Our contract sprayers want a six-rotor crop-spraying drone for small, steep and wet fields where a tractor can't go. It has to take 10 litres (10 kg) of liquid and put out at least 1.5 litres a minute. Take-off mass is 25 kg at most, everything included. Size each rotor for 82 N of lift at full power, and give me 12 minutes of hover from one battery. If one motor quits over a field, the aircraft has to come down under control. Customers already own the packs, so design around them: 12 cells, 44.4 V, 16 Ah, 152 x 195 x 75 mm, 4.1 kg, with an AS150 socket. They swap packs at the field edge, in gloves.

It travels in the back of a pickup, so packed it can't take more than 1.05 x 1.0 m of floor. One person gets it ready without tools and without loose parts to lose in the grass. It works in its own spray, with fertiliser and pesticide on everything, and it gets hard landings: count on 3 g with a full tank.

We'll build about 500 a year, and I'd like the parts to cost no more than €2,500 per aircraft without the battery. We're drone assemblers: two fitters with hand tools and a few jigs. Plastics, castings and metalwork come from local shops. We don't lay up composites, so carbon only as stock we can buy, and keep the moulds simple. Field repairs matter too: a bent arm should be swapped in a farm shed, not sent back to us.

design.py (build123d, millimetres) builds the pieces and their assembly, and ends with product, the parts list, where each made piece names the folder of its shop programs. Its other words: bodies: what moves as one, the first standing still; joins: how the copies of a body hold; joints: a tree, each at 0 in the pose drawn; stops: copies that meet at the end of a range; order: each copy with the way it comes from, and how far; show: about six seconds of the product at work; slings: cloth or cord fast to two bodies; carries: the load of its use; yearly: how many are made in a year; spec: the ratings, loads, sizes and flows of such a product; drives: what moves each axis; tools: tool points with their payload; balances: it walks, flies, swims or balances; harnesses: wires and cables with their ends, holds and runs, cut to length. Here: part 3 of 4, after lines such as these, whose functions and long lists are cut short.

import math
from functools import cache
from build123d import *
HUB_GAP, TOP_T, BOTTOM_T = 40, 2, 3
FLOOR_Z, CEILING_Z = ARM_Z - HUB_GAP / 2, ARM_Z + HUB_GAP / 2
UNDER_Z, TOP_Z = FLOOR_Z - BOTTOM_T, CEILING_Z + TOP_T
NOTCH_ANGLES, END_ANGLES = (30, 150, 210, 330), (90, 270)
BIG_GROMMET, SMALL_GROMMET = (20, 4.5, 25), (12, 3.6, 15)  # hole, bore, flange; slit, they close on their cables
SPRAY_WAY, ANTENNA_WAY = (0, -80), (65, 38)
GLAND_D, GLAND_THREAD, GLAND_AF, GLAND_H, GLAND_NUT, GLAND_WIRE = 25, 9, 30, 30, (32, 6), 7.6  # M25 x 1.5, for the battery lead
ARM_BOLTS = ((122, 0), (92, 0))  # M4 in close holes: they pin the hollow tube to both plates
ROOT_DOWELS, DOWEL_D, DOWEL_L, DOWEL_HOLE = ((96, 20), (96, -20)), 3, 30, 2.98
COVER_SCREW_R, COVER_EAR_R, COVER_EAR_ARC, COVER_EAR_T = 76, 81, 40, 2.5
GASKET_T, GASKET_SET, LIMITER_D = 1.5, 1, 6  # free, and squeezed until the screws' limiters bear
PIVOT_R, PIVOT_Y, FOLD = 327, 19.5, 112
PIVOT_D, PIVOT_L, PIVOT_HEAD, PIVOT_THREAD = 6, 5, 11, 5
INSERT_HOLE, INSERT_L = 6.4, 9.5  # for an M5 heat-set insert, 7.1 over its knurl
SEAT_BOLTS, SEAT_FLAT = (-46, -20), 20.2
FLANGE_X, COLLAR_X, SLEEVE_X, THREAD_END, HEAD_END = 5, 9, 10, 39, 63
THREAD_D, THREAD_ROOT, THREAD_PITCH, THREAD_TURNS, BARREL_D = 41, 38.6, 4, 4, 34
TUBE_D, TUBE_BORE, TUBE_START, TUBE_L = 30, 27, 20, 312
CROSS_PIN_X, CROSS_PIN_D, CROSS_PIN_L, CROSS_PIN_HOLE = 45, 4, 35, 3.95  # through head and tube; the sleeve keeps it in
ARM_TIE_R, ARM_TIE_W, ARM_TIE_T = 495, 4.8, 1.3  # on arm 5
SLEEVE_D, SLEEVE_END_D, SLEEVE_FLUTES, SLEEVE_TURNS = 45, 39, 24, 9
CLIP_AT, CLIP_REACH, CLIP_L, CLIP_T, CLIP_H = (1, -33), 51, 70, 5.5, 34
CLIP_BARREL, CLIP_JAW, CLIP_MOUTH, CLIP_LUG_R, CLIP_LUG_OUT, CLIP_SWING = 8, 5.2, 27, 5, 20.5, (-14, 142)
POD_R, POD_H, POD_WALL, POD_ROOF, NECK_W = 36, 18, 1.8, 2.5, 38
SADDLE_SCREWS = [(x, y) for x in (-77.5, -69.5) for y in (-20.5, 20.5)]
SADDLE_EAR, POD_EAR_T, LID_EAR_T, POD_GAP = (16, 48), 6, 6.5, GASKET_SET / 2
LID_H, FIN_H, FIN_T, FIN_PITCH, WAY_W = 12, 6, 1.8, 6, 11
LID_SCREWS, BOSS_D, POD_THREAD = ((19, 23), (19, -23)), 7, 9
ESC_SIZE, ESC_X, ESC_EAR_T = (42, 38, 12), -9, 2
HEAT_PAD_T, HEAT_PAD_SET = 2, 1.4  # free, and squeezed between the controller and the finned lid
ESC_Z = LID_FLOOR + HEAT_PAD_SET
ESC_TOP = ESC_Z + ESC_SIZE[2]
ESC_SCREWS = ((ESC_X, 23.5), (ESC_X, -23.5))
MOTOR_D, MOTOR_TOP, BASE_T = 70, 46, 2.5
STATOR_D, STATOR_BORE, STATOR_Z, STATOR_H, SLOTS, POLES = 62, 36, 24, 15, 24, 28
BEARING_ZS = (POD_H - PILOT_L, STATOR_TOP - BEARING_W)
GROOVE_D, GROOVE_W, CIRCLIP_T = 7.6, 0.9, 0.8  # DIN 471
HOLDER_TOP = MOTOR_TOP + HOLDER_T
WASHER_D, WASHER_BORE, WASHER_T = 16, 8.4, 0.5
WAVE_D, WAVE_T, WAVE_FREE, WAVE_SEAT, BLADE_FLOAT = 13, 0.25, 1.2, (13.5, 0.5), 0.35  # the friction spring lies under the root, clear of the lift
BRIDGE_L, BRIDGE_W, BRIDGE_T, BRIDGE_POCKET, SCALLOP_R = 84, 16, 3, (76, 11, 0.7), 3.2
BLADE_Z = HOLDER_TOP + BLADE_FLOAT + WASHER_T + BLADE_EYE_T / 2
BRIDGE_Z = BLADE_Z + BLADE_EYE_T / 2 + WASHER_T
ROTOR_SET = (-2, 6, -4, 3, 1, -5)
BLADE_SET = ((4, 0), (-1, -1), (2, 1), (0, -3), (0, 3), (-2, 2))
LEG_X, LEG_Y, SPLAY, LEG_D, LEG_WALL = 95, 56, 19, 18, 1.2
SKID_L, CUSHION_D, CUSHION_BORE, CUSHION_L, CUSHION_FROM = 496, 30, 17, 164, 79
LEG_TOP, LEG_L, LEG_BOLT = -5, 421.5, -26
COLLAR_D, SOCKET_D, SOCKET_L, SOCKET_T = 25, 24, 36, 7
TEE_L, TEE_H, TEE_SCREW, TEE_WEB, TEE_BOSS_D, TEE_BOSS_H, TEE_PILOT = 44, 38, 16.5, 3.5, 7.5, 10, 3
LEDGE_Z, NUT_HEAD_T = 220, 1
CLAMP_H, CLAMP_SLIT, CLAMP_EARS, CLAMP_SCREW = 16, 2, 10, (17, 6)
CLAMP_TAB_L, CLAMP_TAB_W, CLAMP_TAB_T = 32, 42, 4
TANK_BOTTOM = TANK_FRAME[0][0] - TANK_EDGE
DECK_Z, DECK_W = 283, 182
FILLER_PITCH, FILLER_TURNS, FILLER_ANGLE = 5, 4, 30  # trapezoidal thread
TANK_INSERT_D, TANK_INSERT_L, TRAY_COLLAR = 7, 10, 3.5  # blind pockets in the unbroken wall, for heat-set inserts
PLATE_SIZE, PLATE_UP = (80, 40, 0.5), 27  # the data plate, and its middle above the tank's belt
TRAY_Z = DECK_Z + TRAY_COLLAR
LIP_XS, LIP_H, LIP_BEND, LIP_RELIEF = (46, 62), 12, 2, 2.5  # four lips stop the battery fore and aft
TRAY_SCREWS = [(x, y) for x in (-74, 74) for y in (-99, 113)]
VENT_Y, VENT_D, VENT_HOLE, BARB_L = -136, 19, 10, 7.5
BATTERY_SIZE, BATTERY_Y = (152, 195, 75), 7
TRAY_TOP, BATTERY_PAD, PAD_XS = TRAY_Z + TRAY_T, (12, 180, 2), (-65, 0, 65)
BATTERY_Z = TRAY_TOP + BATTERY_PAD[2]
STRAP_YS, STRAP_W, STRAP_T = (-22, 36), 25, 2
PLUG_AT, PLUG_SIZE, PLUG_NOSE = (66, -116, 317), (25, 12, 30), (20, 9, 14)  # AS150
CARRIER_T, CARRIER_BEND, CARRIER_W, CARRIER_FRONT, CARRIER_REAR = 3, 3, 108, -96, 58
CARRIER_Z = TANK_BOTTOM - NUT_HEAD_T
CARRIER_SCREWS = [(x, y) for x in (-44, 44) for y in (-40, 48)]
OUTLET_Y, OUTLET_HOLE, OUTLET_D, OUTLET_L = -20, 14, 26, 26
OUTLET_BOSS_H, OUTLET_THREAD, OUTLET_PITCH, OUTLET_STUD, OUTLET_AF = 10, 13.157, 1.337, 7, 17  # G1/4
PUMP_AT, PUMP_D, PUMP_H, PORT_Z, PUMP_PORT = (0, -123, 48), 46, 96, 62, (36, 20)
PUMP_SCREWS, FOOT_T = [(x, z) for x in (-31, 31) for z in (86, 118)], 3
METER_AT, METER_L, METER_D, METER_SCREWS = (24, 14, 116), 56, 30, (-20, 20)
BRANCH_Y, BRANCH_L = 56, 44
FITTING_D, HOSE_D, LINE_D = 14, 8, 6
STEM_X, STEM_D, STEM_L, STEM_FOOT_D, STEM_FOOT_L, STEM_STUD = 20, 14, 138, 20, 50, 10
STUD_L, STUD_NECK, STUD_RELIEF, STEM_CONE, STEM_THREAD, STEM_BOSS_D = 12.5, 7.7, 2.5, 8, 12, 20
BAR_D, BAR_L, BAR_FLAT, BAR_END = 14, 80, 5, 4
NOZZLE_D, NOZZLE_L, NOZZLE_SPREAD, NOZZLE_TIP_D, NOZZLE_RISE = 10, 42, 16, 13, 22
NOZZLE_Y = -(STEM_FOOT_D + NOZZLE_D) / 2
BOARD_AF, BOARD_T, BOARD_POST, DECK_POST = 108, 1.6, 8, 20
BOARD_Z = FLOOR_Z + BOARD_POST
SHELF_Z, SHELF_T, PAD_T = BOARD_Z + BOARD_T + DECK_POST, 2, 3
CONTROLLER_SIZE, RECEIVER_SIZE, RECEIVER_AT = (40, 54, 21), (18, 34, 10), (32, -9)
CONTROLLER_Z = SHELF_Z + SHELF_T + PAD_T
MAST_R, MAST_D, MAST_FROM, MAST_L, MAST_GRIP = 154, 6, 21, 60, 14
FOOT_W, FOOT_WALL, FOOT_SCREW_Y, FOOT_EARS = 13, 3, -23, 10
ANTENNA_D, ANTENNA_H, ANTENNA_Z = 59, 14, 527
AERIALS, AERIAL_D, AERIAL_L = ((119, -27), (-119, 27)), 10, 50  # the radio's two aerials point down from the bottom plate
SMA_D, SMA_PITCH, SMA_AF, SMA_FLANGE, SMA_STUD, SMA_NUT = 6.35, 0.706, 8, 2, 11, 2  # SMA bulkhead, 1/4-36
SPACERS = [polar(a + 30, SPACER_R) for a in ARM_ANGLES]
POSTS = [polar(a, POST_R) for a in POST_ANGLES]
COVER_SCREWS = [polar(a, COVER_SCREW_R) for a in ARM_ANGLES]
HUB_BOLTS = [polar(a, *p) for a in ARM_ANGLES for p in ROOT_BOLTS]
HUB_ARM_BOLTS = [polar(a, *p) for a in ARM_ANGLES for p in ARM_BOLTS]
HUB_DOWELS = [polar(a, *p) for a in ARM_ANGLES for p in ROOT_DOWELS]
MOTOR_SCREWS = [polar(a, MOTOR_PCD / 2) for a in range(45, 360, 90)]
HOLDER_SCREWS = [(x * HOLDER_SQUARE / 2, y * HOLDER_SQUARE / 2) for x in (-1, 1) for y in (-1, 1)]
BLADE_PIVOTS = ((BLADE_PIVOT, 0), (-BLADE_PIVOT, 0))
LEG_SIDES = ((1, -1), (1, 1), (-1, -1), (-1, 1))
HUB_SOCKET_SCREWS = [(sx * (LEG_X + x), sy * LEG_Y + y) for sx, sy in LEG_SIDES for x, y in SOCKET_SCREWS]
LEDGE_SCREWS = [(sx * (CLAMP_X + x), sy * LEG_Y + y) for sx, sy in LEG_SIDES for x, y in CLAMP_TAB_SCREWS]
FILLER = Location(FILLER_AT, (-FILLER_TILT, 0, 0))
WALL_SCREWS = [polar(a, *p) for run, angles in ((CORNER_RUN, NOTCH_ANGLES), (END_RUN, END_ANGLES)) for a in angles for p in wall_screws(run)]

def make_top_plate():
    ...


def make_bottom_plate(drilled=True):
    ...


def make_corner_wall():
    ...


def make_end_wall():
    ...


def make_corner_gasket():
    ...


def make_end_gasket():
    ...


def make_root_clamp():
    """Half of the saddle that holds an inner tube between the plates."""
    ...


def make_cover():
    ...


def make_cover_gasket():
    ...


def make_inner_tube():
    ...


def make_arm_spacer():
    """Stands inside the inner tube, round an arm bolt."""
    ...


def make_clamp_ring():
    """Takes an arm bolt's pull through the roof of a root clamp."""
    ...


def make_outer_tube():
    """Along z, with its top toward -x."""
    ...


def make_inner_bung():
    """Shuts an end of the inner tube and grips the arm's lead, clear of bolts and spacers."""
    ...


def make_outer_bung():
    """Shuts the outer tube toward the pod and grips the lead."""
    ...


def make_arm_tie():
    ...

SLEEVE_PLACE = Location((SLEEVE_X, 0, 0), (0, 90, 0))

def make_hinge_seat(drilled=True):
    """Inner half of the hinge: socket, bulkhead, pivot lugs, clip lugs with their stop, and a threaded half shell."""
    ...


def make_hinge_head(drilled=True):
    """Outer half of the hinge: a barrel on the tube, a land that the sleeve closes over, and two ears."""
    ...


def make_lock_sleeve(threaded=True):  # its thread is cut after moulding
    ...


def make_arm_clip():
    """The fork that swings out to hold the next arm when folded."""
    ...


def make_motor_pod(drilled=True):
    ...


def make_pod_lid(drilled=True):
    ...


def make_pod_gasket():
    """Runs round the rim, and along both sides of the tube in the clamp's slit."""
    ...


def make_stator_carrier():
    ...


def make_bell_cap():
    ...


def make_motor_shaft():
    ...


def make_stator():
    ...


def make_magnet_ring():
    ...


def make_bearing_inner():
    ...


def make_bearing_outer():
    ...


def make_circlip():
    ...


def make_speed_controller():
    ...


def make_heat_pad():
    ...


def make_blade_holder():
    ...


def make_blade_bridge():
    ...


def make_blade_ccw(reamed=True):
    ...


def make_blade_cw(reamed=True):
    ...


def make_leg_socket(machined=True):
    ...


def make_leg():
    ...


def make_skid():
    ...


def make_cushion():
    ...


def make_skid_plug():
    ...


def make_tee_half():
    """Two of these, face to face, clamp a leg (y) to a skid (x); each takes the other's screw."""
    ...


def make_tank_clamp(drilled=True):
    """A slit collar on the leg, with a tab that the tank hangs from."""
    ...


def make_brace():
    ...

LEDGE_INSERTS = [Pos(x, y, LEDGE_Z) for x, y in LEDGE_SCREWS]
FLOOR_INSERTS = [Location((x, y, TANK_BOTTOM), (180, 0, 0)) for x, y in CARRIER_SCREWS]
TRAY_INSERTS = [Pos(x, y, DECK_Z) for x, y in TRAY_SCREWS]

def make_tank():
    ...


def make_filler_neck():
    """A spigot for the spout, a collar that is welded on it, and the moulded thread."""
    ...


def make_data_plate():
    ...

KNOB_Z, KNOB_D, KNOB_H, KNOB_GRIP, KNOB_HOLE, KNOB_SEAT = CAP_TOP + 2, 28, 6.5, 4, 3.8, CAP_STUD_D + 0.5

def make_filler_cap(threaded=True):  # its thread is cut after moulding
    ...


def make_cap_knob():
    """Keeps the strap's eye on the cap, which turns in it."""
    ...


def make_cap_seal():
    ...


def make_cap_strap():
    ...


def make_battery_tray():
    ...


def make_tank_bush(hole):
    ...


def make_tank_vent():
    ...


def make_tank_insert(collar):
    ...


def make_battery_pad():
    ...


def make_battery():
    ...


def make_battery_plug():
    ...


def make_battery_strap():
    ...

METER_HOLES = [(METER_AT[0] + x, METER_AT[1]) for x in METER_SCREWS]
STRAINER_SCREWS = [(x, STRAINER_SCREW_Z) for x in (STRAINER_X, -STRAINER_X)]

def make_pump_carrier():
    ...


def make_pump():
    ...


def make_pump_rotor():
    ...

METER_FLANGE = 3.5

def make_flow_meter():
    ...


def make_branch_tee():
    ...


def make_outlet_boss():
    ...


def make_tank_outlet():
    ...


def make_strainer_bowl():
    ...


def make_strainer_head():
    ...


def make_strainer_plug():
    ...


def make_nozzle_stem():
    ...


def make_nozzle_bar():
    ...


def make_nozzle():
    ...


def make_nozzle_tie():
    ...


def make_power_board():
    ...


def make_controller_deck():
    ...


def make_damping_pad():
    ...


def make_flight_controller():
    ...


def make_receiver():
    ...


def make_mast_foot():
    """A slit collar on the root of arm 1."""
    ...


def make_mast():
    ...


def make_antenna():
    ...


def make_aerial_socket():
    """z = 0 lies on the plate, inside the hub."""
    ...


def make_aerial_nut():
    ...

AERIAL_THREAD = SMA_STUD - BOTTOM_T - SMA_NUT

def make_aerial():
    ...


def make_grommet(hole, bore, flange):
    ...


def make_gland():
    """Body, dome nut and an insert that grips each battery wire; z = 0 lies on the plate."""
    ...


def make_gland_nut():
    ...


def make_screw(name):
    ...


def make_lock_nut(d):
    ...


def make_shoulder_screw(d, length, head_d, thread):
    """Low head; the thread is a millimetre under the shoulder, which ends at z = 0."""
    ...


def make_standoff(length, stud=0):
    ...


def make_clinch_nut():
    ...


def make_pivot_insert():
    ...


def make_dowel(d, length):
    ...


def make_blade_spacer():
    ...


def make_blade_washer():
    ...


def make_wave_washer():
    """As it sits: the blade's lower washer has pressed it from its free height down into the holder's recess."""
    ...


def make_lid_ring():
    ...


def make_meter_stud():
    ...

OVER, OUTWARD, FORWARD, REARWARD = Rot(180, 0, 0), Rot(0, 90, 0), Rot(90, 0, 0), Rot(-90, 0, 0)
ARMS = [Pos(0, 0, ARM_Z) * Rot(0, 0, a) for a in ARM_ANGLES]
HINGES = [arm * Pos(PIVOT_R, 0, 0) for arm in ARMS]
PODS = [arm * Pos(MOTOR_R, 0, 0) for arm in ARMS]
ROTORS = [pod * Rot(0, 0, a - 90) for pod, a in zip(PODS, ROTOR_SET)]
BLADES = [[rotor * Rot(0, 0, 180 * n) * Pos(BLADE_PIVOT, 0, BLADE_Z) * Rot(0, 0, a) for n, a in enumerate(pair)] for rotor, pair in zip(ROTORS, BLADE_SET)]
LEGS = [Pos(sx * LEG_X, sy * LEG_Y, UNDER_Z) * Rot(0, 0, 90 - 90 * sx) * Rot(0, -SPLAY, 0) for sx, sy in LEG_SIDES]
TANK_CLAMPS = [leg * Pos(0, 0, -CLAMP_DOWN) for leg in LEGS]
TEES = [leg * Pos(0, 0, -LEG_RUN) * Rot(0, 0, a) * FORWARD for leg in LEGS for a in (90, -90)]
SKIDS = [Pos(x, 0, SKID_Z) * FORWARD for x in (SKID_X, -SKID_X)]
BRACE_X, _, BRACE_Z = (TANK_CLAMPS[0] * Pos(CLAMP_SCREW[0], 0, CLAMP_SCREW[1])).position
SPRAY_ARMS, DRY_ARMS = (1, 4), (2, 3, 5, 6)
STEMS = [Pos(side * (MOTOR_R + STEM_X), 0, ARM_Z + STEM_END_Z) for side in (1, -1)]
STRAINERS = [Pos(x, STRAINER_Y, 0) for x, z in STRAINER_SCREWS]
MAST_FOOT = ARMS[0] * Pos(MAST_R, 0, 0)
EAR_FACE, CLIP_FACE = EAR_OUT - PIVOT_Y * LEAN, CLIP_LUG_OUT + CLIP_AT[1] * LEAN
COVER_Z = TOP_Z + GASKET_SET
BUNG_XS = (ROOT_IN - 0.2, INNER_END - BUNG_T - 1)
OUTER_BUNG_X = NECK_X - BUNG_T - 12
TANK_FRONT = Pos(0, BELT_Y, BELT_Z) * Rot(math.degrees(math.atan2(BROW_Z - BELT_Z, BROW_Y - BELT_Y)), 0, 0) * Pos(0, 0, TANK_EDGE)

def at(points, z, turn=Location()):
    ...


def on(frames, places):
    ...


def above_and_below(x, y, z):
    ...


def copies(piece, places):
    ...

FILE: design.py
SCREWS = {  # those that end in metal without a lock nut go in with medium threadlocker
    "Root bolt": "ISO4762 M3x50", "Spacer screw": "ISO7380 M3x8", "Sunk screw": "ISO10642 M3x10", "Wall screw": "TAPPING 2.9x9.5", "Cover screw": "ISO7380 M3x8",
    "Post screw": "ISO7380 M3x6", "Deck screw": "ISO7380 M3x6", "Seat bolt": "ISO4762 M3x45", "Clip bolt": "ISO4762 M3x45", "Motor screw": "ISO4762 M4x10",
    "Controller screw": "ISO4762 M3x8", "Lid screw": "ISO4762 M3x20", "Saddle screw": "ISO4762 M3x12", "Holder screw": "ISO4762 M3x14", "Socket screw": "ISO7380 M4x10",
    "Leg bolt": "ISO4762 M3x30", "Tee screw": "TAPPING 3.5x13", "Brace screw": "ISO4762 M4x20", "Ledge screw": "ISO7380 M4x12", "Tray screw": "ISO7380 M4x12",
    "Carrier screw": "ISO7380 M4x10", "Pump screw": "ISO4762 M4x12", "Knob screw": "TAPPING 3.5x9.5", "Bar screw": "ISO7380 M4x20", "Mast screw": "ISO4762 M4x16",
    "Lid plug": "ISO4026 M10x12", "Blade screw": "ISO7380 M5x20", "Arm bolt": "ISO4762 M4x55",
}


def screws(name, places):
    return copies(make_screw(SCREWS[name]), places)


if __name__ == "__main__":
    m3_nut, m4_nut = make_lock_nut(3), make_lock_nut(4)
    leg_bolt_r = SOCKET_D / 2 + 0.2
    assembly = Compound(children=[
        Pos(0, 0, UNDER_Z) * make_bottom_plate(),  # Bottom plate-1
        Pos(0, 0, CEILING_Z) * make_top_plate(),  # Top plate-1
        *copies(make_corner_wall(), [Pos(0, 0, CEILING_Z) * Rot(0, 0, a) for a in NOTCH_ANGLES]),  # Corner wall
        *copies(make_end_wall(), [Pos(0, 0, CEILING_Z) * Rot(0, 0, a) for a in END_ANGLES]),  # End wall
        *copies(make_corner_gasket(), [Pos(0, 0, FLOOR_Z) * Rot(0, 0, a) for a in NOTCH_ANGLES]),  # Corner gasket
        *copies(make_end_gasket(), [Pos(0, 0, FLOOR_Z) * Rot(0, 0, a) for a in END_ANGLES]),  # End gasket
        *copies(make_dowel(DOWEL_D, DOWEL_L), at(HUB_DOWELS, UNDER_Z)),  # Root dowel
        *copies(make_root_clamp(), on(ARMS, above_and_below(0, 0, 0))),  # Root clamp
        *copies(make_clamp_ring(), on(ARMS, at(ARM_BOLTS, 0) + at(ARM_BOLTS, 0, OVER))),  # Clamp ring
        *screws("Root bolt", at(HUB_BOLTS, TOP_Z)),  # Root bolt
        *copies(m3_nut, at(HUB_BOLTS, UNDER_Z, OVER)),  # Root nut
        *screws("Arm bolt", at(HUB_ARM_BOLTS, TOP_Z)),  # Arm bolt
        *copies(m4_nut, at(HUB_ARM_BOLTS, UNDER_Z, OVER)),  # Arm nut
        *copies(make_standoff(HUB_GAP), at(SPACERS, FLOOR_Z)),  # Plate spacer
        *screws("Spacer screw", at(SPACERS, TOP_Z)),  # Spacer screw
        *screws("Sunk screw", at(SPACERS, UNDER_Z + 0.03, OVER)),  # Sunk screw
        *screws("Wall screw", at(WALL_SCREWS, TOP_Z)),  # Wall screw
        *copies(make_clinch_nut(), at(COVER_SCREWS, CEILING_Z, OVER)),  # Clinch nut
        Pos(0, 0, TOP_Z) * make_cover_gasket(),  # Cover gasket-1
        Pos(0, 0, COVER_Z) * make_cover(),  # Cover-1
        *screws("Cover screw", at(COVER_SCREWS, COVER_Z + COVER_EAR_T)),  # Cover screw
        Pos(0, 0, UNDER_Z) * OVER * make_gland(),  # Cable gland-1
        Pos(0, 0, FLOOR_Z) * make_gland_nut(),  # Gland nut-1
        Pos(*SPRAY_WAY, UNDER_Z) * make_grommet(*BIG_GROMMET),  # Grommet-1
        Pos(*ANTENNA_WAY, UNDER_Z) * make_grommet(*SMALL_GROMMET),  # Small grommet-1
        *copies(make_standoff(BOARD_POST), at(POSTS, FLOOR_Z)),  # Board post
        *screws("Post screw", at(POSTS, UNDER_Z, OVER)),  # Post screw
        Pos(0, 0, BOARD_Z) * make_power_board(),  # Power board-1
        *copies(make_standoff(DECK_POST, stud=4), at(POSTS, BOARD_Z + BOARD_T)),  # Deck post
        Pos(0, 0, SHELF_Z) * make_controller_deck(),  # Controller deck-1
        *screws("Deck screw", at(POSTS, SHELF_Z + SHELF_T)),  # Deck screw
        Pos(0, 0, SHELF_Z + SHELF_T) * make_damping_pad(),  # Damping pad-1
        Pos(0, 0, CONTROLLER_Z) * make_flight_controller(),  # Flight controller-1
        Pos(*RECEIVER_AT, SHELF_Z + SHELF_T) * make_receiver(),  # Receiver-1
        *copies(make_aerial_socket(), at(AERIALS, FLOOR_Z)),  # Aerial socket
        *copies(make_aerial_nut(), at(AERIALS, UNDER_Z, OVER)),  # Aerial nut
        *copies(make_aerial(), at(AERIALS, UNDER_Z - SMA_NUT, OVER)),  # Aerial
        MAST_FOOT * make_mast_foot(),  # Mast foot-1
        *screws("Mast screw", [MAST_FOOT * Pos(0, FOOT_SCREW_Y, FOOT_EARS / 2)]),  # Mast screw
        MAST_FOOT * Pos(0, FOOT_SCREW_Y, -FOOT_EARS / 2) * OVER * m4_nut,  # Mast nut-1
        MAST_FOOT * Pos(0, 0, MAST_FROM) * make_mast(),  # Mast-1
        Pos(MAST_R, 0, ANTENNA_Z) * make_antenna(),  # Antenna-1
        *copies(make_inner_tube(), ARMS),  # Inner tube
        *copies(make_arm_spacer(), on(ARMS, at(ARM_BOLTS, 0))),  # Arm spacer
        *copies(make_inner_bung(), on(ARMS, [Plane.YZ.offset(x).location for x in BUNG_XS])),  # Inner bung
        *copies(make_hinge_seat(), HINGES),  # Hinge seat
        *screws("Seat bolt", on(HINGES, at([(x, 0) for x in SEAT_BOLTS], SEAT_FLAT))),  # Seat bolt
        *copies(m3_nut, on(HINGES, at([(x, 0) for x in SEAT_BOLTS], -SEAT_FLAT, OVER))),  # Seat nut
        *copies(make_hinge_head(), HINGES),  # Hinge head
        *copies(make_pivot_insert(), on(HINGES, above_and_below(0, PIVOT_Y, EAR_FACE))),  # Pivot insert
        *copies(make_shoulder_screw(PIVOT_D, PIVOT_L, PIVOT_HEAD, INSERT_L), on(HINGES, above_and_below(0, PIVOT_Y, EAR_FACE))),  # Pivot screw
        *copies(make_lock_sleeve(), on(HINGES, [SLEEVE_PLACE])),  # Lock sleeve
        *copies(make_arm_clip(), on(HINGES, at([CLIP_AT], 0, Rot(0, 0, 180)))),  # Arm clip
        *screws("Clip bolt", on(HINGES, at([CLIP_AT], CLIP_FACE))),  # Clip bolt
        *copies(m3_nut, on(HINGES, at([CLIP_AT], -CLIP_FACE, OVER))),  # Clip nut
        *copies(make_outer_tube(), on(HINGES, [OUTWARD])),  # Outer tube
        *copies(make_dowel(CROSS_PIN_D, CROSS_PIN_L), on(HINGES, [Pos(CROSS_PIN_X, 0, -CROSS_PIN_L / 2)])),  # Cross pin
        *copies(make_outer_bung(), on(PODS, [Pos(OUTER_BUNG_X, 0, 0) * OUTWARD])),  # Outer bung
        ARMS[4] * Pos(ARM_TIE_R, 0, 0) * OUTWARD * make_arm_tie(),  # Arm tie-1
        *copies(make_motor_pod(), PODS),  # Motor pod
        *copies(make_pod_gasket(), on(PODS, [Pos(0, 0, POD_GAP - GASKET_T)])),  # Pod gasket
        *copies(make_lid_ring(), on(PODS, at(LID_SCREWS, -POD_GAP))),  # Lid ring
        *copies(make_heat_pad(), on(PODS, [Pos(ESC_X, 0, ESC_Z - HEAT_PAD_T)])),  # Heat pad
        *copies(make_pod_lid(), PODS),  # Pod lid
        *screws("Saddle screw", on(PODS, at(SADDLE_SCREWS, POD_EAR_T))),  # Saddle screw
        *screws("Lid screw", on(PODS, at(LID_SCREWS, -LID_H, OVER))),  # Lid screw
        *copies(make_speed_controller(), PODS),  # Speed controller
        *screws("Controller screw", on(PODS, at(ESC_SCREWS, ESC_TOP - ESC_EAR_T, OVER))),  # Controller screw
        *copies(make_stator_carrier(), PODS),  # Stator carrier
        *screws("Motor screw", on(PODS, at(MOTOR_SCREWS, POD_H - POD_ROOF, OVER))),  # Motor screw
        *copies(make_stator(), PODS),  # Stator

        *copies(make_bearing_outer(), on(PODS, [Pos(0, 0, z) for z in BEARING_ZS])),  # Bearing outer ring
        *copies(make_bearing_inner(), on(PODS, [Pos(0, 0, z) for z in BEARING_ZS])),  # Bearing inner ring
        *copies(make_motor_shaft(), ROTORS),  # Motor shaft
        *copies(make_circlip(), on(ROTORS, [Pos(0, 0, BEARING_ZS[0] - CIRCLIP_T)])),  # Circlip
        *copies(make_bell_cap(), ROTORS),  # Bell cap
        *copies(make_magnet_ring(), ROTORS),  # Magnet ring
        *copies(make_blade_holder(), on(ROTORS, [Pos(0, 0, MOTOR_TOP)])),  # Blade holder
        *screws("Holder screw", on(ROTORS, at(HOLDER_SCREWS, HOLDER_TOP))),  # Holder screw
        *copies(make_blade_spacer(), on(ROTORS, at(BLADE_PIVOTS, BRIDGE_Z))),  # Blade spacer
        *copies(make_blade_washer(), on(ROTORS, at(BLADE_PIVOTS, HOLDER_TOP + BLADE_FLOAT) + at(BLADE_PIVOTS, BRIDGE_Z - WASHER_T))),  # Blade washer
        *copies(make_blade_cw(), sum(BLADES[0::2], [])),  # Blade CW
        *copies(make_blade_ccw(), sum(BLADES[1::2], [])),  # Blade CCW
        *copies(make_blade_bridge(), on(ROTORS, [Pos(0, 0, BRIDGE_Z)])),  # Blade bridge
        *copies(make_wave_washer(), on(ROTORS, at(BLADE_PIVOTS, HOLDER_TOP - WAVE_SEAT[1]))),  # Wave washer
        *screws("Blade screw", on(ROTORS, at(BLADE_PIVOTS, BRIDGE_Z + BRIDGE_T - BRIDGE_POCKET[2]))),  # Blade screw
        *copies(make_leg_socket(), LEGS),  # Leg socket
        *screws("Socket screw", at(HUB_SOCKET_SCREWS, FLOOR_Z)),  # Socket screw
        *copies(make_leg(), LEGS),  # Leg
        *screws("Leg bolt", on(LEGS, [Pos(leg_bolt_r, 0, LEG_BOLT) * OUTWARD])),  # Leg bolt
        *copies(m3_nut, on(LEGS, [Pos(-leg_bolt_r, 0, LEG_BOLT) * OUTWARD * OVER])),  # Leg nut
        *copies(make_tank_clamp(), TANK_CLAMPS),  # Tank clamp
        *copies(make_brace(), at([(BRACE_X, 0), (-BRACE_X, 0)], BRACE_Z, FORWARD)),  # Brace
        *screws("Brace screw", [Pos(sx * BRACE_X, sy * (LEG_Y + CLAMP_EARS / 2), BRACE_Z) * Rot(-90 * sy, 0, 0) for sx, sy in LEG_SIDES]),  # Brace screw
        *copies(make_tee_half(), TEES),  # Tee half
        *screws("Tee screw", on(TEES, [Pos(TEE_SCREW, TEE_SCREW, TEE_WEB)])),  # Tee screw
        *copies(make_skid(), SKIDS),  # Skid
        *copies(make_cushion(), on(SKIDS, above_and_below(0, 0, CUSHION_FROM + CUSHION_L / 2))),  # Cushion
        *copies(make_skid_plug(), on(SKIDS, above_and_below(0, 0, SKID_L / 2))),  # Skid plug
        Location() * make_tank(),  # Tank-1
        *copies(make_tank_insert(NUT_HEAD_T), LEDGE_INSERTS + FLOOR_INSERTS),  # Tank insert
        *copies(make_tank_insert(TRAY_COLLAR), TRAY_INSERTS),  # Tray insert
        TANK_FRONT * Pos(0, PLATE_UP, 0) * make_data_plate(),  # Data plate-1
        FILLER * make_filler_neck(),  # Filler neck-1
        *screws("Ledge screw", at(LEDGE_SCREWS, LEDGE_Z + NUT_HEAD_T + CLAMP_TAB_T)),  # Ledge screw
        FILLER * make_cap_seal(),  # Cap seal-1
        FILLER * make_filler_cap(),  # Filler cap-1
        FILLER * make_cap_strap(),  # Cap strap-1
        FILLER * Pos(0, 0, KNOB_Z) * make_cap_knob(),  # Cap knob-1
        *screws("Knob screw", [FILLER * Pos(0, 0, KNOB_Z + KNOB_H)]),  # Knob screw
        Pos(0, VENT_Y, DECK_Z) * make_tank_bush(VENT_HOLE),  # Vent seal-1
        Pos(0, VENT_Y, DECK_Z) * make_tank_vent(),  # Tank vent-1
        Pos(0, 0, TRAY_Z) * make_battery_tray(),  # Battery tray-1
        *screws("Tray screw", at(TRAY_SCREWS, TRAY_TOP)),  # Tray screw
        *copies(make_battery_pad(), at([(x, BATTERY_Y) for x in PAD_XS], TRAY_TOP)),  # Battery pad
        Pos(0, BATTERY_Y, BATTERY_Z) * make_battery(),  # Battery-1
        *copies(make_battery_strap(), at([(0, y) for y in STRAP_YS], BATTERY_Z)),  # Battery strap
        Pos(*PLUG_AT) * make_battery_plug(),  # Battery plug-1
        Pos(0, OUTLET_Y, TANK_BOTTOM) * make_outlet_boss(),  # Outlet boss-1
        Pos(0, OUTLET_Y, TANK_BOTTOM) * make_tank_outlet(),  # Tank outlet-1
        Location() * make_pump_carrier(),  # Pump carrier-1
        *screws("Carrier screw", at(CARRIER_SCREWS, CARRIER_Z - CARRIER_T, OVER)),  # Carrier screw
        Pos(*PUMP_AT) * make_pump(),  # Pump-1
        Pos(*PUMP_AT) * make_pump_rotor(),  # Pump rotor-1
        *screws("Pump screw", [Pos(x, CARRIER_FRONT - FOOT_T, z) * FORWARD for x, z in PUMP_SCREWS + STRAINER_SCREWS]),  # Pump screw
        *copies(m4_nut, [Pos(x, CARRIER_FRONT + CARRIER_T, z) * REARWARD for x, z in PUMP_SCREWS + STRAINER_SCREWS]),  # Pump nut
        Pos(*METER_AT) * make_flow_meter(),  # Flow meter-1
        *copies(make_meter_stud(), at(METER_HOLES, CARRIER_Z, OVER)),  # Meter stud
        *copies(m3_nut, at(METER_HOLES, CARRIER_Z - CARRIER_T - METER_FLANGE, OVER)),  # Meter nut
        Pos(METER_AT[0], BRANCH_Y, METER_AT[2]) * make_branch_tee(),  # Branch tee-1
        *copies(make_strainer_bowl(), STRAINERS),  # Strainer bowl
        *copies(make_strainer_head(), STRAINERS),  # Strainer head
        *copies(make_strainer_plug(), STRAINERS),  # Strainer plug
        *copies(make_nozzle_stem(), STEMS),  # Nozzle stem
        *screws("Lid plug", [PODS[n - 1] * Pos(STEM_X, 0, -LID_H - FIN_H) * OVER for n in DRY_ARMS]),  # Lid plug
        *copies(make_nozzle_bar(), on(STEMS, [Pos(0, 0, -BAR_FLAT)])),  # Nozzle bar
        *screws("Bar screw", on(STEMS, [Pos(0, 0, -BAR_FLAT - BAR_D / 2) * OVER])),  # Bar screw
        *copies(make_nozzle(), on(STEMS, [Pos(0, NOZZLE_Y, NOZZLE_RISE)])),  # Nozzle
        *copies(make_nozzle_tie(), on(STEMS, [Pos(0, 0, NOZZLE_RISE / 2)])),  # Nozzle tie
    ])


# ---------------------------------------------------------------- the product
def named(piece, *numbers):
    return [f"{piece}-{n}" for n in numbers]


def every(piece, count):
    return named(piece, *range(1, count + 1))


def share(piece, n, each):
    """The copies that belong to arm (or leg) n, which has so many of them."""
    return named(piece, *range((n - 1) * each + 1, n * each + 1))


def point(frame, x=0.0, y=0.0, z=0.0):
    return [round(v, 3) for v in (frame * Pos(x, y, z)).position]


def way(frame, x=0.0, y=0.0, z=0.0):
    return [round(v, 6) for v in (frame * Pos(x, y, z)).position - frame.position]


def put(names, side=None, travel=60):
    names = [names] if isinstance(names, str) else names
    return {"put": names, "from": side, "travel": travel} if side else {"put": names}


def made(material, finish, *names):
    return {name: {"folder": name.lower().replace(" ", "_"), "material": material, "finish": finish} for name in names}


def bought(name, material, finish, grams, *threads, **more):
    return {"bought": name, "material": material, "finish": finish, "grams": grams, **({"threads": list(threads)} if threads else {}), **more}


def thread(male, d, z0, z1, pitch=None):
    return {"male": male, "d": d, "pitch": pitch or {3: 0.5, 4: 0.7, 5: 0.8, 10: 1.5}[d], "from": [0, 0, z0], "to": [0, 0, z1]}


ABOVE, BELOW, FRONT, REAR, RIGHT, LEFT = [0, 0, 1], [0, 0, -1], [0, -1, 0], [0, 1, 0], [1, 0, 0], [-1, 0, 0]
SIX = range(1, 7)
BLACK, ANODISED, CAST_BLACK, GREEN = "#1c1e22 plastic", "#17191f anodised aluminium", "#1e2024 paint", "#3fb489 plastic"
MOTOR = "frameless outrunner motor kit 6215, 180 KV, 24 slots 28 poles, 44.4 V 1600 W"
PUMP = "brushless motor with diaphragm pump head and PWM governor, 44.4 V 60 W, 5 L/min, built-in bypass set to 4.5 bar"
STRAINER = "line strainer with a flat 80 mesh screen, two 6 mm push-in ports, flow either way"

pieces = {
    **made("aluminium 6061-T6", "aluminium", "Top plate", "Bottom plate", "Controller deck"),
    **made("aluminium 6061-T6", ANODISED, "Stator carrier", "Bell cap", "Leg", "Skid", "Brace", "Mast"),
    **made("aluminium 7075-T6", ANODISED, "Blade holder", "Blade bridge", "Nozzle stem"),
    **made("aluminium 6063-T6", ANODISED, "Inner tube"),
    **made("aluminium 5052-H32", ANODISED, "Pump carrier", "Battery tray"),
    **made("PET", "white plastic", "Data plate"),
    **made("aluminium A380", CAST_BLACK, "Motor pod", "Pod lid", "Leg socket"),
    **made("stainless steel 303", "stainless steel", "Motor shaft"),
    **made("ASA", GREEN, "Cover", "Corner wall", "End wall"),
    **made("PA6-GF30", BLACK, "Root clamp", "Hinge seat", "Hinge head", "Lock sleeve", "Tee half", "Tank clamp"),
    **made("PA6-GF30", "#2e3136 plastic", "Blade CW", "Blade CCW"),
    **made("PA6", BLACK, "Arm clip"),
    **made("PA12", BLACK, "Mast foot"),
    **made("acetal (POM)", BLACK, "Nozzle bar", "Cap knob"),
    **made("HDPE", "#e6edb8 plastic", "Tank", "Filler neck"),
    **made("HDPE", BLACK, "Filler cap"),
    **made("rubber EPDM", "black rubber", "Cap seal", "Cap strap", "Inner bung", "Outer bung"),
    **made("foam", "black foam", "Cushion", "Cover gasket", "Corner gasket", "End gasket", "Pod gasket", "Damping pad", "Battery pad"),
    **made("FR4", "green", "Power board"),
    **{name: {"bought": size, "finish": "stainless steel"} for name, size in SCREWS.items()},
    **{name: {"bought": "ISO10511 M3", "finish": "stainless steel"} for name in ("Root nut", "Seat nut", "Clip nut", "Leg nut", "Meter nut")},
    **{name: {"bought": "ISO10511 M4", "finish": "stainless steel"} for name in ("Arm nut", "Pump nut", "Mast nut")},
    **{name: {"bought": "BEARING 688"} for name in ("Bearing outer ring", "Bearing inner ring")},
    "Clinch nut": {"bought": "CLINCH M3"},
    "Meter stud": {"bought": "STUD M3x12", "finish": "stainless steel"},
    "Root dowel": {"bought": f"ISO2338 {DOWEL_D}x{DOWEL_L}", "finish": "stainless steel"},
    "Cross pin": {"bought": f"ISO2338 {CROSS_PIN_D}x{CROSS_PIN_L}", "finish": "stainless steel"},
    "Pivot insert": bought("brass heat-set insert M5 x 9.5, 7.1 over the knurl, for a 6.4 hole", "brass", "brass", 1.3, thread(False, PIVOT_THREAD, 0, -INSERT_L)),
    "Pivot screw": bought("low-head shoulder screw 6 x 5, M5, head 11", "stainless steel 304", "stainless steel", 4.2, thread(True, PIVOT_THREAD, 0, -INSERT_L)),
    "Blade spacer": bought("ground stainless spacer 8 h7 x 5.2 x 12", "stainless steel 303", "stainless steel", 2.7),
    "Arm spacer": bought("aluminium spacer 7 x 4.3 x 33, cut to the inside height of each batch of tube", "aluminium 6061-T6", "aluminium", 2.1),
    "Clamp ring": bought("aluminium spacer 7 x 4.3 x 2", "aluminium 6061-T6", "aluminium", 0.13),
    "Blade washer": bought("nylon washer M8, 8.4 x 16 x 0.5", "PA6", "white plastic", 0.08),
    "Wave washer": bought(f"bowed spring washer {WASHER_BORE} x {WAVE_D} x {WAVE_T}, free height {WAVE_FREE}, stainless", "spring steel", "stainless steel", 0.15, flexible=True),
    "Heat pad": bought("self-adhesive silicone thermal pad 40 x 36 x 2, 3 W/m K", "silicone", "grey rubber", 7),
    "Lid ring": bought("flat aluminium ring 3.2 x 6 x 1", "aluminium 5052-H32", "aluminium", 0.05),
    "Circlip": bought("shaft circlip DIN 471 8 x 0.8, groove 7.6 x 0.9", "spring steel", "blackened spring steel", 0.24, flexible=True),
    "Plate spacer": bought("hexagon standoff M3 x 40, female-female, 5.5 across flats, brass", "brass", "brass", 8.2, thread(False, 3, 0, 8), thread(False, 3, HUB_GAP, HUB_GAP - 8)),
    "Board post": bought("hexagon standoff M3 x 8, female-female, 5.5 across flats, brass", "brass", "brass", 1.3, thread(False, 3, 0, BOARD_POST)),
    "Deck post": bought("male-female hexagon standoff M3 x 20 + 4, 5.5 across flats, brass", "brass", "brass", 4.3, thread(True, 3, 0, -4), thread(False, 3, DECK_POST, DECK_POST - 8)),
    **{name: bought(f"blind heat-set insert M4 x 10, 7.7 over the knurl, for a 7 hole, collar {collar}", "brass", "brass", grams, thread(False, 4, collar, 1 - TANK_INSERT_L))
       for name, collar, grams in (("Tank insert", NUT_HEAD_T, 2.8), ("Tray insert", TRAY_COLLAR, 3.8))},
    "Cable gland": bought("cable gland M25 x 1.5 with an insert for two 7.6 mm wires, nylon, IP68", "PA6", BLACK, 20, thread(True, GLAND_D, 0, -GLAND_THREAD, 1.5)),
    "Gland nut": bought("locknut M25 x 1.5, nylon", "PA6", BLACK, 2.8, thread(False, GLAND_D, 0, GLAND_NUT[1], 1.5)),
    "Grommet": bought("split sealing grommet for a 20 mm hole, 20 x 4.5, 3 mm panel", "rubber", "black rubber", 3.3, flexible=True),
    "Small grommet": bought("split sealing grommet for a 12 mm hole, 12 x 3.6, 3 mm panel", "rubber", "black rubber", 1.2, flexible=True),
    "Outer tube": bought("roll-wrapped carbon fibre tube 30 x 27 x 312, cut and drilled by its maker", "carbon fibre", "#303236 plastic", 65),
    "Stator": bought(MOTOR, "electrical steel M270-35A", "copper", 175),
    "Magnet ring": bought(MOTOR, "mild steel S235", CAST_BLACK, 88),
    "Speed controller": bought("potted sensorless FOC speed controller, 44.4 V, 40 A, 80 A peak", "aluminium 6061-T6", BLACK, 45),
    "Flight controller": bought("agricultural flight controller with gyroscopes, accelerometers and barometer, 5 V 3 W", "aluminium 6061-T6", "dark grey paint", 60),
    "Receiver": bought("2.4 GHz SBUS diversity radio receiver with two U.FL sockets, 5 V 0.7 W, self-adhesive", "ABS", BLACK, 12),
    "Aerial socket": bought("SMA bulkhead jack with O-ring and U.FL pigtail", "brass", "brass", 3.5, thread(True, SMA_D, 0, -SMA_STUD, SMA_PITCH)),
    "Aerial nut": bought("SMA panel nut 1/4-36", "brass", "brass", 0.4, thread(False, SMA_D, 0, SMA_NUT, SMA_PITCH)),
    "Aerial": bought("2.4 GHz stub aerial, SMA, 50 long", "ABS", BLACK, 5, thread(False, SMA_D, 0, AERIAL_THREAD + 1, SMA_PITCH)),
    "Antenna": bought("GNSS antenna with compass and status lamp, 5 V 0.5 W", "ASA", "white plastic", 40),
    "Battery": bought("lithium polymer battery 12S 44.4 V 16 Ah 15C with protection board and its thermistor, 100 A time-lag fuse and anti-spark AS150 socket", "lithium polymer", BLACK, 4100),
    "Battery plug": bought("AS150 plug, two 7 mm contacts that latch into its hood", "PA6", "#f5b83a plastic", 25),
    "Battery strap": bought("hook-and-loop battery strap 25 x 550", "fabric", "black fabric", 12),
    "Skid plug": bought("ribbed tube end plug for tube dia. 18 x 1.2", "LDPE", BLACK, 1.7, flexible=True),
    "Tank vent": bought("breather valve with a barbed shank for a 7 mm bore", "stainless steel 316", "stainless steel", 14),
    "Outlet boss": bought("spin-weld tank boss G1/4 with screen, HDPE", "HDPE", "#e6edb8 plastic", 3, thread(False, OUTLET_THREAD, -OUTLET_BOSS_H, -1, OUTLET_PITCH)),
    "Tank outlet": bought("push-in fitting G1/4 for 8 mm hose, with FKM face seal", "PP", BLACK, 4,
                          thread(True, OUTLET_THREAD, -OUTLET_BOSS_H, OUTLET_STUD - OUTLET_BOSS_H, OUTLET_PITCH)),
    "Vent seal": bought("top-hat tank seal for a 10 mm hole, bore 7, EPDM", "rubber EPDM", "black rubber", 0.5),
    "Pump": bought(PUMP, "PA6-GF30", BLACK, 270),
    "Pump rotor": bought(PUMP, "steel C45", "steel", 90),
    "Flow meter": bought("Hall turbine flow meter 0.3 to 6 L/min, 5 V, 8 mm push-in ports", "acetal (POM)", "white plastic", 35),
    "Branch tee": bought("push-in tee 6 mm with an 8 mm plug-in stem, 10 bar", "PBT-GF30", BLACK, 10),
    "Strainer bowl": bought(STRAINER, "PP", "#e3c81e plastic", 24),
    "Strainer head": bought(STRAINER, "PP", BLACK, 7),
    "Strainer plug": bought(STRAINER, "brass", "brass", 6),
    "Nozzle": bought("four-head brass hollow-cone nozzle with drip valve, 0.85 L/min, 6 mm hose", "brass", "brass", 55),
    "Nozzle tie": bought("cable tie 3.6 x 140, nylon, 180 N", "PA6", "white plastic", 0.6, flexible=True),
    "Arm tie": bought("cable tie 4.8 x 200, nylon, 220 N", "PA6", BLACK, 1.2, flexible=True),
}
pieces["Nozzle stem"]["threads"] = [thread(True, STEM_STUD, STEM_L + STUD_L, STEM_L + STUD_RELIEF)]
pieces["Pod lid"]["threads"] = [{**thread(False, STEM_STUD, 0, 0), "from": [STEM_X, 0, -LID_H - FIN_H], "to": [STEM_X, 0, STUD_L - LID_H - FIN_H]}]

WALLS, WALL_GASKETS = every("Corner wall", 4) + every("End wall", 2), every("Corner gasket", 4) + every("End gasket", 2)
GROMMETS = ["Grommet-1", "Small grommet-1"]
bodies = {"frame": [], "cap": ["Filler cap-1", "Cap knob-1", "Knob screw-1", "Cap seal-1"], "pump rotor": ["Pump rotor-1"]}
joins = [
    *[[nut, "Top plate-1", "press"] for nut in every("Clinch nut", 6)],
    *[[insert, "Tank-1", "press"] for insert in every("Tank insert", 12) + every("Tray insert", 4)],  # knurled and melted in
    ["Filler neck-1", "Tank-1", "weld"], ["Outlet boss-1", "Tank-1", "weld"], ["Data plate-1", "Tank-1", "glue"],  # a label, with acrylic adhesive for polyethylene
    *[[dowel, "Bottom plate-1", "press"] for dowel in every("Root dowel", 12)],
    *[[f"Clamp ring-{k}", f"Root clamp-{(k + 1) // 2}", "press"] for k in range(1, 25)],
    *[[f"Arm spacer-{k}", f"Inner tube-{(k + 1) // 2}", "glue"] for k in range(1, 13)],  # a bolt through the holes lines each up while it sets
    *[[gasket, "Bottom plate-1", "glue"] for gasket in WALL_GASKETS],
    *[[wall, "Top plate-1", "glue"] for wall in WALLS],  # neutral-cure silicone, which also fills the laps and the root clamps' slits
    ["Cover gasket-1", "Top plate-1", "glue"], *[[grommet, "Bottom plate-1", "snap"] for grommet in GROMMETS],
    ["Damping pad-1", "Controller deck-1", "glue"], ["Flight controller-1", "Damping pad-1", "glue"], ["Receiver-1", "Controller deck-1", "glue"],
    ["Mast foot-1", "Inner tube-1", "clamp"], ["Mast-1", "Mast foot-1", "glue"], ["Antenna-1", "Mast-1", "glue"],
    ["Vent seal-1", "Tank-1", "snap"], ["Tank vent-1", "Vent seal-1", "snap"],
    *[[stud, "Pump carrier-1", "press"] for stud in every("Meter stud", 2)], ["Arm tie-1", "Outer tube-5", "tie"],
    ["Cap strap-1", "Filler neck-1", "press"],  # its eye is stretched over the neck
    ["Branch tee-1", "Flow meter-1", "press"],  # the port's collet and O-ring hold the stem
    ["Battery plug-1", "Battery-1", "press"],  # its sprung contacts hold it, and a hand pulls it
    *[[pad, "Battery tray-1", "glue"] for pad in every("Battery pad", 3)],
    *[[strap, "Battery-1", "tie"] for strap in every("Battery strap", 2)],  # each runs through two slots of the tray and closes by hook and loop
    *[[f"Nozzle tie-{n}", f"{held}-{n}", "tie"] for n in (1, 2) for held in ("Nozzle", "Nozzle stem")],
]
for n in range(1, 5):
    skid = f"Skid-{(n + 1) // 2}"
    joins += [[half, held, "clamp"] for half in share("Tee half", n, 2) for held in (f"Leg-{n}", skid)]
    joins += [[f"Tank clamp-{n}", f"Leg-{n}", "clamp"], [f"Cushion-{n}", skid, "press"], [f"Skid plug-{n}", skid, "press"]]

SLEEVE_OFF = 360 * SLEEVE_TURNS
TOP_RPM = 5200  # the speed controllers' limit; the propeller then lifts 92 N and takes 2.4 N m
SENSE = {n: (-1) ** n for n in SIX}  # odd rotors turn clockwise


def blades_of(n):
    return share("Blade CCW" if SENSE[n] > 0 else "Blade CW", (n + 1) // 2, 2)


def stowed(n):
    """Both blades of rotor n laid back along the arm."""
    return {f"rotor {n}": -ROTOR_SET[n - 1], f"blade {n}a": -90 - BLADE_SET[n - 1][0], f"blade {n}b": 90 - BLADE_SET[n - 1][1]}


ALL_STOWED = {name: value for n in SIX for name, value in stowed(n).items()}
ALL_UNLOCKED = {f"sleeve {n}": SLEEVE_OFF for n in SIX}
joints = [
    {"name": "pump", "type": "hinge", "on": "frame", "moves": "pump rotor", "at": point(Pos(*PUMP_AT), z=60), "axis": ABOVE},
    {"name": "filler cap", "type": "screw", "on": "frame", "moves": "cap", "at": point(FILLER), "axis": way(FILLER, z=1), "pitch": FILLER_PITCH,
     "range": [0, 360 * FILLER_TURNS], "comes_out": True},
]
drives = [{"joint": "pump", "by": ["Pump-1", "Pump rotor-1"], "rated": 0.12, "peak": 0.25, "speed": 21000}]
stops = []
for n, hinge, pod, rotor in zip(SIX, HINGES, PODS, ROTORS):
    arm, seat, head = f"arm {n}", f"Hinge seat-{n}", f"Hinge head-{n}"
    bodies[arm] = [f"{p}-{n}" for p in ("Hinge head", "Outer tube", "Cross pin", "Outer bung", "Motor pod", "Pod gasket", "Pod lid",
                                        "Speed controller", "Heat pad", "Stator carrier", "Stator")]
    for piece, each in (("Pivot insert", 2), ("Pivot screw", 2), ("Saddle screw", 4), ("Lid screw", 2), ("Lid ring", 2),
                        ("Controller screw", 2), ("Motor screw", 4), ("Bearing outer ring", 2)):
        bodies[arm] += share(piece, n, each)
    if n in SPRAY_ARMS:
        bodies[arm] += [f"{p}-{SPRAY_ARMS.index(n) + 1}" for p in ("Nozzle stem", "Nozzle bar", "Bar screw", "Nozzle", "Nozzle tie")]
    else:
        bodies[arm] += [f"Lid plug-{DRY_ARMS.index(n) + 1}"] + ["Arm tie-1"] * (n == 5)
    bodies[f"sleeve {n}"], bodies[f"clip {n}"] = [f"Lock sleeve-{n}"], [f"Arm clip-{n}"]
    bodies[f"rotor {n}"] = [f"{p}-{n}" for p in ("Bell cap", "Motor shaft", "Circlip", "Magnet ring", "Blade holder", "Blade bridge")]
    for piece, each in (("Bearing inner ring", 2), ("Holder screw", 4), ("Blade washer", 4), ("Wave washer", 2), ("Blade spacer", 2), ("Blade screw", 2)):
        bodies[f"rotor {n}"] += share(piece, n, each)
    # The arms fold one behind the other: those ahead are in, the one behind is two thirds of the way
    others = {f"fold {(n + k - 1) % 6 + 1}": FOLD if k < 5 else 75 for k in range(5, 0, -1)}
    joints += [
        {"name": f"fold {n}", "type": "hinge", "on": "frame", "moves": arm, "at": point(hinge, y=PIVOT_Y), "axis": ABOVE, "range": [0, FOLD],
         "after": {**ALL_STOWED, **ALL_UNLOCKED, **others}, "holds_by": [f"Lock sleeve-{n}", seat]},  # folded, it lies in the next arm's clip
        {"name": f"sleeve {n}", "type": "screw", "on": arm, "moves": f"sleeve {n}", "at": point(hinge, SLEEVE_X), "axis": way(hinge, 1), "pitch": THREAD_PITCH,
         "range": [0, SLEEVE_OFF], "comes_out": True},
        {"name": f"clip {n}", "type": "hinge", "on": "frame", "moves": f"clip {n}", "at": point(hinge, *CLIP_AT), "axis": ABOVE, "range": list(CLIP_SWING),
         "holds_by": [f"Arm clip-{n}", seat]},  # the bolt's lock nut sets the friction
        {"name": f"rotor {n}", "type": "hinge", "on": arm, "moves": f"rotor {n}", "at": point(pod, z=STATOR_Z), "axis": ABOVE},
    ]
    for letter, blade, pivot, parked, washer in zip("ab", blades_of(n), BLADE_PIVOTS, BLADE_SET[n - 1], share("Blade washer", n, 4)):
        name = f"blade {n}{letter}"
        bodies[name] = [blade]
        joints.append({"name": name, "type": "hinge", "on": f"rotor {n}", "moves": name, "at": point(rotor, *pivot, BLADE_Z), "axis": ABOVE,
                       "range": [-90 - parked, 90 - parked], "holds_by": [washer, blade]})
    stops += [{"joint": f"fold {n}", "at": end, "between": [head, seat]} for end in (0, FOLD)]
    stops.append({"joint": f"clip {n}", "at": CLIP_SWING[1], "between": [f"Arm clip-{n}", seat]})
    drives.append({"joint": f"rotor {n}", "by": [f"Stator-{n}", f"Magnet ring-{n}"], "rated": 1.2, "peak": 2.5, "speed": 6 * TOP_RPM})
    joins += [[insert, head, "press"] for insert in share("Pivot insert", n, 2)]  # knurled and melted in
    joins += [[bung, f"Inner tube-{n}", "press"] for bung in share("Inner bung", n, 2)]
    joins += [[ring, f"Stator carrier-{n}", "press"] for ring in share("Bearing outer ring", n, 2)]  # a light fit against a shoulder, with retaining compound
    joins += [[ring, f"Motor shaft-{n}", "press"] for ring in share("Bearing inner ring", n, 2)]  # a push fit, kept by bell and circlip
    joins += [[f"{a}-{n}", f"{b}-{n}", how] for a, b, how in (
        ("Hinge seat", "Inner tube", "glue"), ("Outer tube", "Hinge head", "glue"), ("Motor pod", "Outer tube", "clamp"), ("Pod lid", "Outer tube", "clamp"),
        ("Pod gasket", "Motor pod", "glue"), ("Heat pad", "Speed controller", "glue"), ("Outer bung", "Outer tube", "press"), ("Cross pin", "Hinge head", "press"),
        ("Stator", "Stator carrier", "glue"), ("Magnet ring", "Bell cap", "glue"), ("Motor shaft", "Bell cap", "press"))]

# Order of assembly: bottom plate and landing gear
order = [put("Bottom plate-1"), put(every("Root dowel", 12) + WALL_GASKETS + every("Aerial socket", 2), ABOVE), put(["Cable gland-1", *every("Aerial nut", 2)], BELOW),
         put("Gland nut-1", ABOVE), put(every("Plate spacer", 6) + every("Board post", 3), ABOVE),
         put(every("Sunk screw", 6) + every("Post screw", 3), BELOW), put(every("Leg socket", 4), BELOW), put(every("Socket screw", 16), ABOVE)]
for n, leg in enumerate(LEGS, 1):
    order += [put(f"Leg-{n}", way(leg, z=-1)), put(f"Leg bolt-{n}", way(leg, 1)), put(f"Leg nut-{n}", way(leg, -1), 15), put(f"Tank clamp-{n}", way(leg, z=-1), 240)]
order += [put("Brace-1", RIGHT), put("Brace-2", LEFT), put(named("Brace screw", 1, 3), FRONT), put(named("Brace screw", 2, 4), REAR), put(every("Skid", 2), BELOW)]
order += [put(f"{piece}-{n}", way(tee, z=1), 30) for piece in ("Tee half", "Tee screw") for n, tee in enumerate(TEES, 1)]
order += [put(named(piece, *numbers), side, 200) for piece in ("Cushion", "Skid plug") for numbers, side in (((1, 3), FRONT), ((2, 4), REAR))]
# the hub: the board comes with its battery lead, the clamps stand on their dowels, and the walls come with the top plate
order += [put("Power board-1", ABOVE), put(every("Deck post", 3), ABOVE)]
for k in (*range(2, 13, 2), *range(1, 12, 2)):  # the lower halves first, each with its rings pressed in
    order += [{"group": f"clamp {k}", "steps": [put(f"Root clamp-{k}"), put(share("Clamp ring", k, 2), ABOVE if k % 2 else BELOW)]},
              put(f"@clamp {k}", ABOVE)]
order += [{"group": "top", "steps": [put("Top plate-1"), put(every("Clinch nut", 6) + WALLS, BELOW), put(every("Wall screw", 12), ABOVE)]},
          put("@top", ABOVE), put(every("Spacer screw", 6), ABOVE)]
# the arms, built aside with their drives; each slides into its slack clamp, is bolted, and is plugged in through the hatch
# It is held up against its bolts while the M4 nuts get 2 N m over their running torque, and the M3 nuts 0.4 N m.
for n, hinge in zip(SIX, HINGES):
    out, (upper, lower) = way(hinge, 1), (2 * n - 1, 2 * n)
    (low_outer, top_outer), (low_inner, top_inner) = share("Bearing outer ring", n, 2), share("Bearing inner ring", n, 2)
    mast = [put("Mast foot-1", LEFT, 90), put("Mast screw-1", ABOVE), put("Mast nut-1", BELOW)] if n == 1 else []
    order += [
        {"group": f"bell {n}", "steps": [put(f"Bell cap-{n}"), put(f"Motor shaft-{n}", ABOVE), put(f"Magnet ring-{n}", BELOW)]},
        # A tube anvil, up through the empty lower seat, backs the upper inner ring as the shaft goes in.
        # The lower bearing follows, pushed on both rings, with the carrier gripped by its rim and the shaft's head on a stop.
        {"group": f"drive {n}", "steps": [
            put(f"Stator carrier-{n}"), put([top_outer, top_inner], ABOVE), put(f"Stator-{n}", ABOVE), put(f"@bell {n}", ABOVE), put([low_outer, low_inner], BELOW),
            put(f"Circlip-{n}", BELOW), put(f"Motor pod-{n}", BELOW), put(share("Motor screw", n, 4), BELOW), put(f"Speed controller-{n}", BELOW),
            put(share("Controller screw", n, 2), BELOW)]},
        {"group": f"outer arm {n}", "steps": [put(f"Hinge head-{n}"), put(f"Pivot insert-{upper}", ABOVE), put(f"Pivot insert-{lower}", BELOW), put(f"Outer tube-{n}", out),
                                              put(f"Cross pin-{n}", ABOVE), put(f"Outer bung-{n}", out)]},
        {"group": f"whole arm {n}", "steps": [
            put(f"Inner tube-{n}"), put(share("Arm spacer", n, 2), way(hinge, -1)),
            put(f"Inner bung-{upper}", way(hinge, -1)), put(f"Inner bung-{lower}", out),
            *mast, put(f"Hinge seat-{n}", out), put(share("Seat bolt", n, 2), ABOVE), put(share("Seat nut", n, 2), BELOW),
            put(f"Arm clip-{n}", way(hinge, y=-1)), put(f"Clip bolt-{n}", ABOVE), put(f"Clip nut-{n}", BELOW), put(f"@outer arm {n}", way(hinge, y=1)),
            put(f"Pivot screw-{upper}", ABOVE), put(f"Pivot screw-{lower}", BELOW),
            {"put": [f"Lock sleeve-{n}"], "path": [way(hinge, SLEEVE_TURNS * THREAD_PITCH), way(hinge, TUBE_L)], "lead": THREAD_PITCH, "at": point(hinge)},
            put(f"@drive {n}", ABOVE), put([f"Pod gasket-{n}", f"Heat pad-{n}", *share("Lid ring", n, 2)], BELOW), put(f"Pod lid-{n}", BELOW),
            put(share("Lid screw", n, 2), BELOW), put(share("Saddle screw", n, 4), ABOVE)]},
        put(f"@whole arm {n}", out, 70), put(share("Arm bolt", n, 2) + share("Root bolt", n, 2), ABOVE),
        put(share("Arm nut", n, 2) + share("Root nut", n, 2), BELOW, 15)]
# the nozzles
order += [put(every("Nozzle stem", 2) + every("Lid plug", 4), BELOW), put(every("Nozzle bar", 2), BELOW), put(every("Bar screw", 2), BELOW), put(every("Nozzle", 2), FRONT),
          {"put": every("Nozzle tie", 2) + ["Arm tie-1"], "in_place": "tied"}]
# the tank with its pump, lifted between the legs
order += [
    {"group": "pump set", "steps": [
        put("Pump carrier-1"), put(every("Meter stud", 2), ABOVE), put(["Pump-1", "Pump rotor-1"], FRONT),
        *[put([f"Strainer {p}-{n}" for p in ("head", "bowl", "plug")], FRONT) for n in (1, 2)],
        put(every("Pump screw", 6), FRONT), put(every("Pump nut", 6), REAR), put("Flow meter-1", BELOW), put(every("Meter nut", 2), BELOW)]},
    {"group": "sealed cap", "steps": [put("Filler cap-1"), put("Cap seal-1", way(FILLER, z=-1))]},
    {"group": "strapped tray", "steps": [put("Battery tray-1"), put(every("Battery pad", 3), ABOVE), {"put": every("Battery strap", 2), "in_place": "threaded"}]},
    {"group": "tank", "steps": [
        put("Tank-1"), put(every("Tank insert", 8) + every("Tray insert", 4), ABOVE), put(named("Tank insert", 9, 10, 11, 12), BELOW),
        put("Filler neck-1", way(FILLER, z=1)), put("Outlet boss-1", BELOW), put("Data plate-1", way(TANK_FRONT, z=1)), put("Vent seal-1", ABOVE),
        put("Tank vent-1", ABOVE), put("Tank outlet-1", BELOW),
        put("@strapped tray", ABOVE), put(every("Tray screw", 4), ABOVE),
        put("@pump set", BELOW), put(every("Carrier screw", 4), BELOW), put("Branch tee-1", REAR),
        {"put": ["@sealed cap"], "path": [way(FILLER, z=FILLER_TURNS * FILLER_PITCH)], "lead": FILLER_PITCH, "at": point(FILLER)},
        {"put": ["Cap strap-1"], "in_place": "threaded"}, put("Cap knob-1", way(FILLER, z=1)), put("Knob screw-1", way(FILLER, z=1))]},
    {"put": ["@tank"], "path": [[0, 0, -400]]}, put(every("Ledge screw", 8), ABOVE, 30)]
# electronics, cover, propellers and battery
order += [put(names, ABOVE) for names in (
    "Controller deck-1", every("Deck screw", 3), ["Damping pad-1", "Receiver-1"], "Flight controller-1", "Mast-1", "Antenna-1", "Cover gasket-1", "Cover-1",
    every("Cover screw", 6), every("Blade holder", 6), every("Holder screw", 24), every("Blade spacer", 12), every("Wave washer", 12),
    [w for n in SIX for w in share("Blade washer", n, 4)[:2]],
    every("Blade CW", 6) + every("Blade CCW", 6), [w for n in SIX for w in share("Blade washer", n, 4)[2:]], every("Blade bridge", 6), every("Blade screw", 12))]
order += [put(GROMMETS + every("Aerial", 2), BELOW, 15), {"put": ["Battery-1"], "path": [[0, 0, LIP_H], [0, -320, 0]]}, put("Battery plug-1", LEFT, 20)]

# Rails
#   44.4 V, 64 A in hover and 180 A for seconds at full lift: battery, AS150 plug, 16 mm2 silicone lead (100 A), power board
#     The battery's 100 A time-lag fuse guards that lead, and passes 180 A for ten seconds
#     Pump: 1.4 A, fused at 3 A
#   5 V, 0.85 A: a 100 V converter on the power board, fused at 1 A, for flight controller, antenna and receiver only
#   5 V, 20 mA: a second converter, with its own fuse, for the flow meter; resistors and Zener diodes guard the two signals of the spray lead
# Drives and sensors
#   motors 1 to 6: a speed controller in each pod (sensorless), by "Motor n"; its supply and throttle come by "Arm n"
#   pump: its own governor; flow meter: a pulse input of the flight controller; both by "Spray"
#   throttles, pump speed, flow and battery voltage: "Controller link"; satellite antenna with compass: "Antenna"; radio: "Receiver" and "Aerial n"
# Stopping: the radio's disarm switch cuts all throttles, a controller without signal stops its motor, and the battery plug isolates
VOLTS, HOVER_AMPS = 44.4, 10.5
BOARD, CONTROLLER, PORT_HEIGHT = "Power board-1", "Flight controller-1", CONTROLLER_Z + 7
ESC_MIDDLE = ESC_Z + ESC_SIZE[2] / 2


def socket(ref, **more):
    return {"board": BOARD, "ref": ref, **more}


def end(copy, by, place, out, **more):
    return {"on": copy, "by": by, "at": list(place), "out": out, **more}


def tie(copy, place, along):
    return {"tie": copy, "at": list(place), "along": along}

def in_floor(grommet, place, along):
    return {"by": grommet, "at": [*place, UNDER_Z + BOTTOM_T / 2], "along": along, "after": grommet}


def hose(name, start, finish, run, holds=None, d=HOSE_D):
    return {"name": name, "after": "Ledge screw-1", "ends": {"in": end(start[0], "fitting", *start[1:]), "out": end(finish[0], "fitting", *finish[1:])},
            "holds": holds or {}, "runs": [["in", *run, "out"]], "cables": [{"kind": "yellow PU hose", "d": d, "from": "in", "to": "out"}]}


harnesses = []
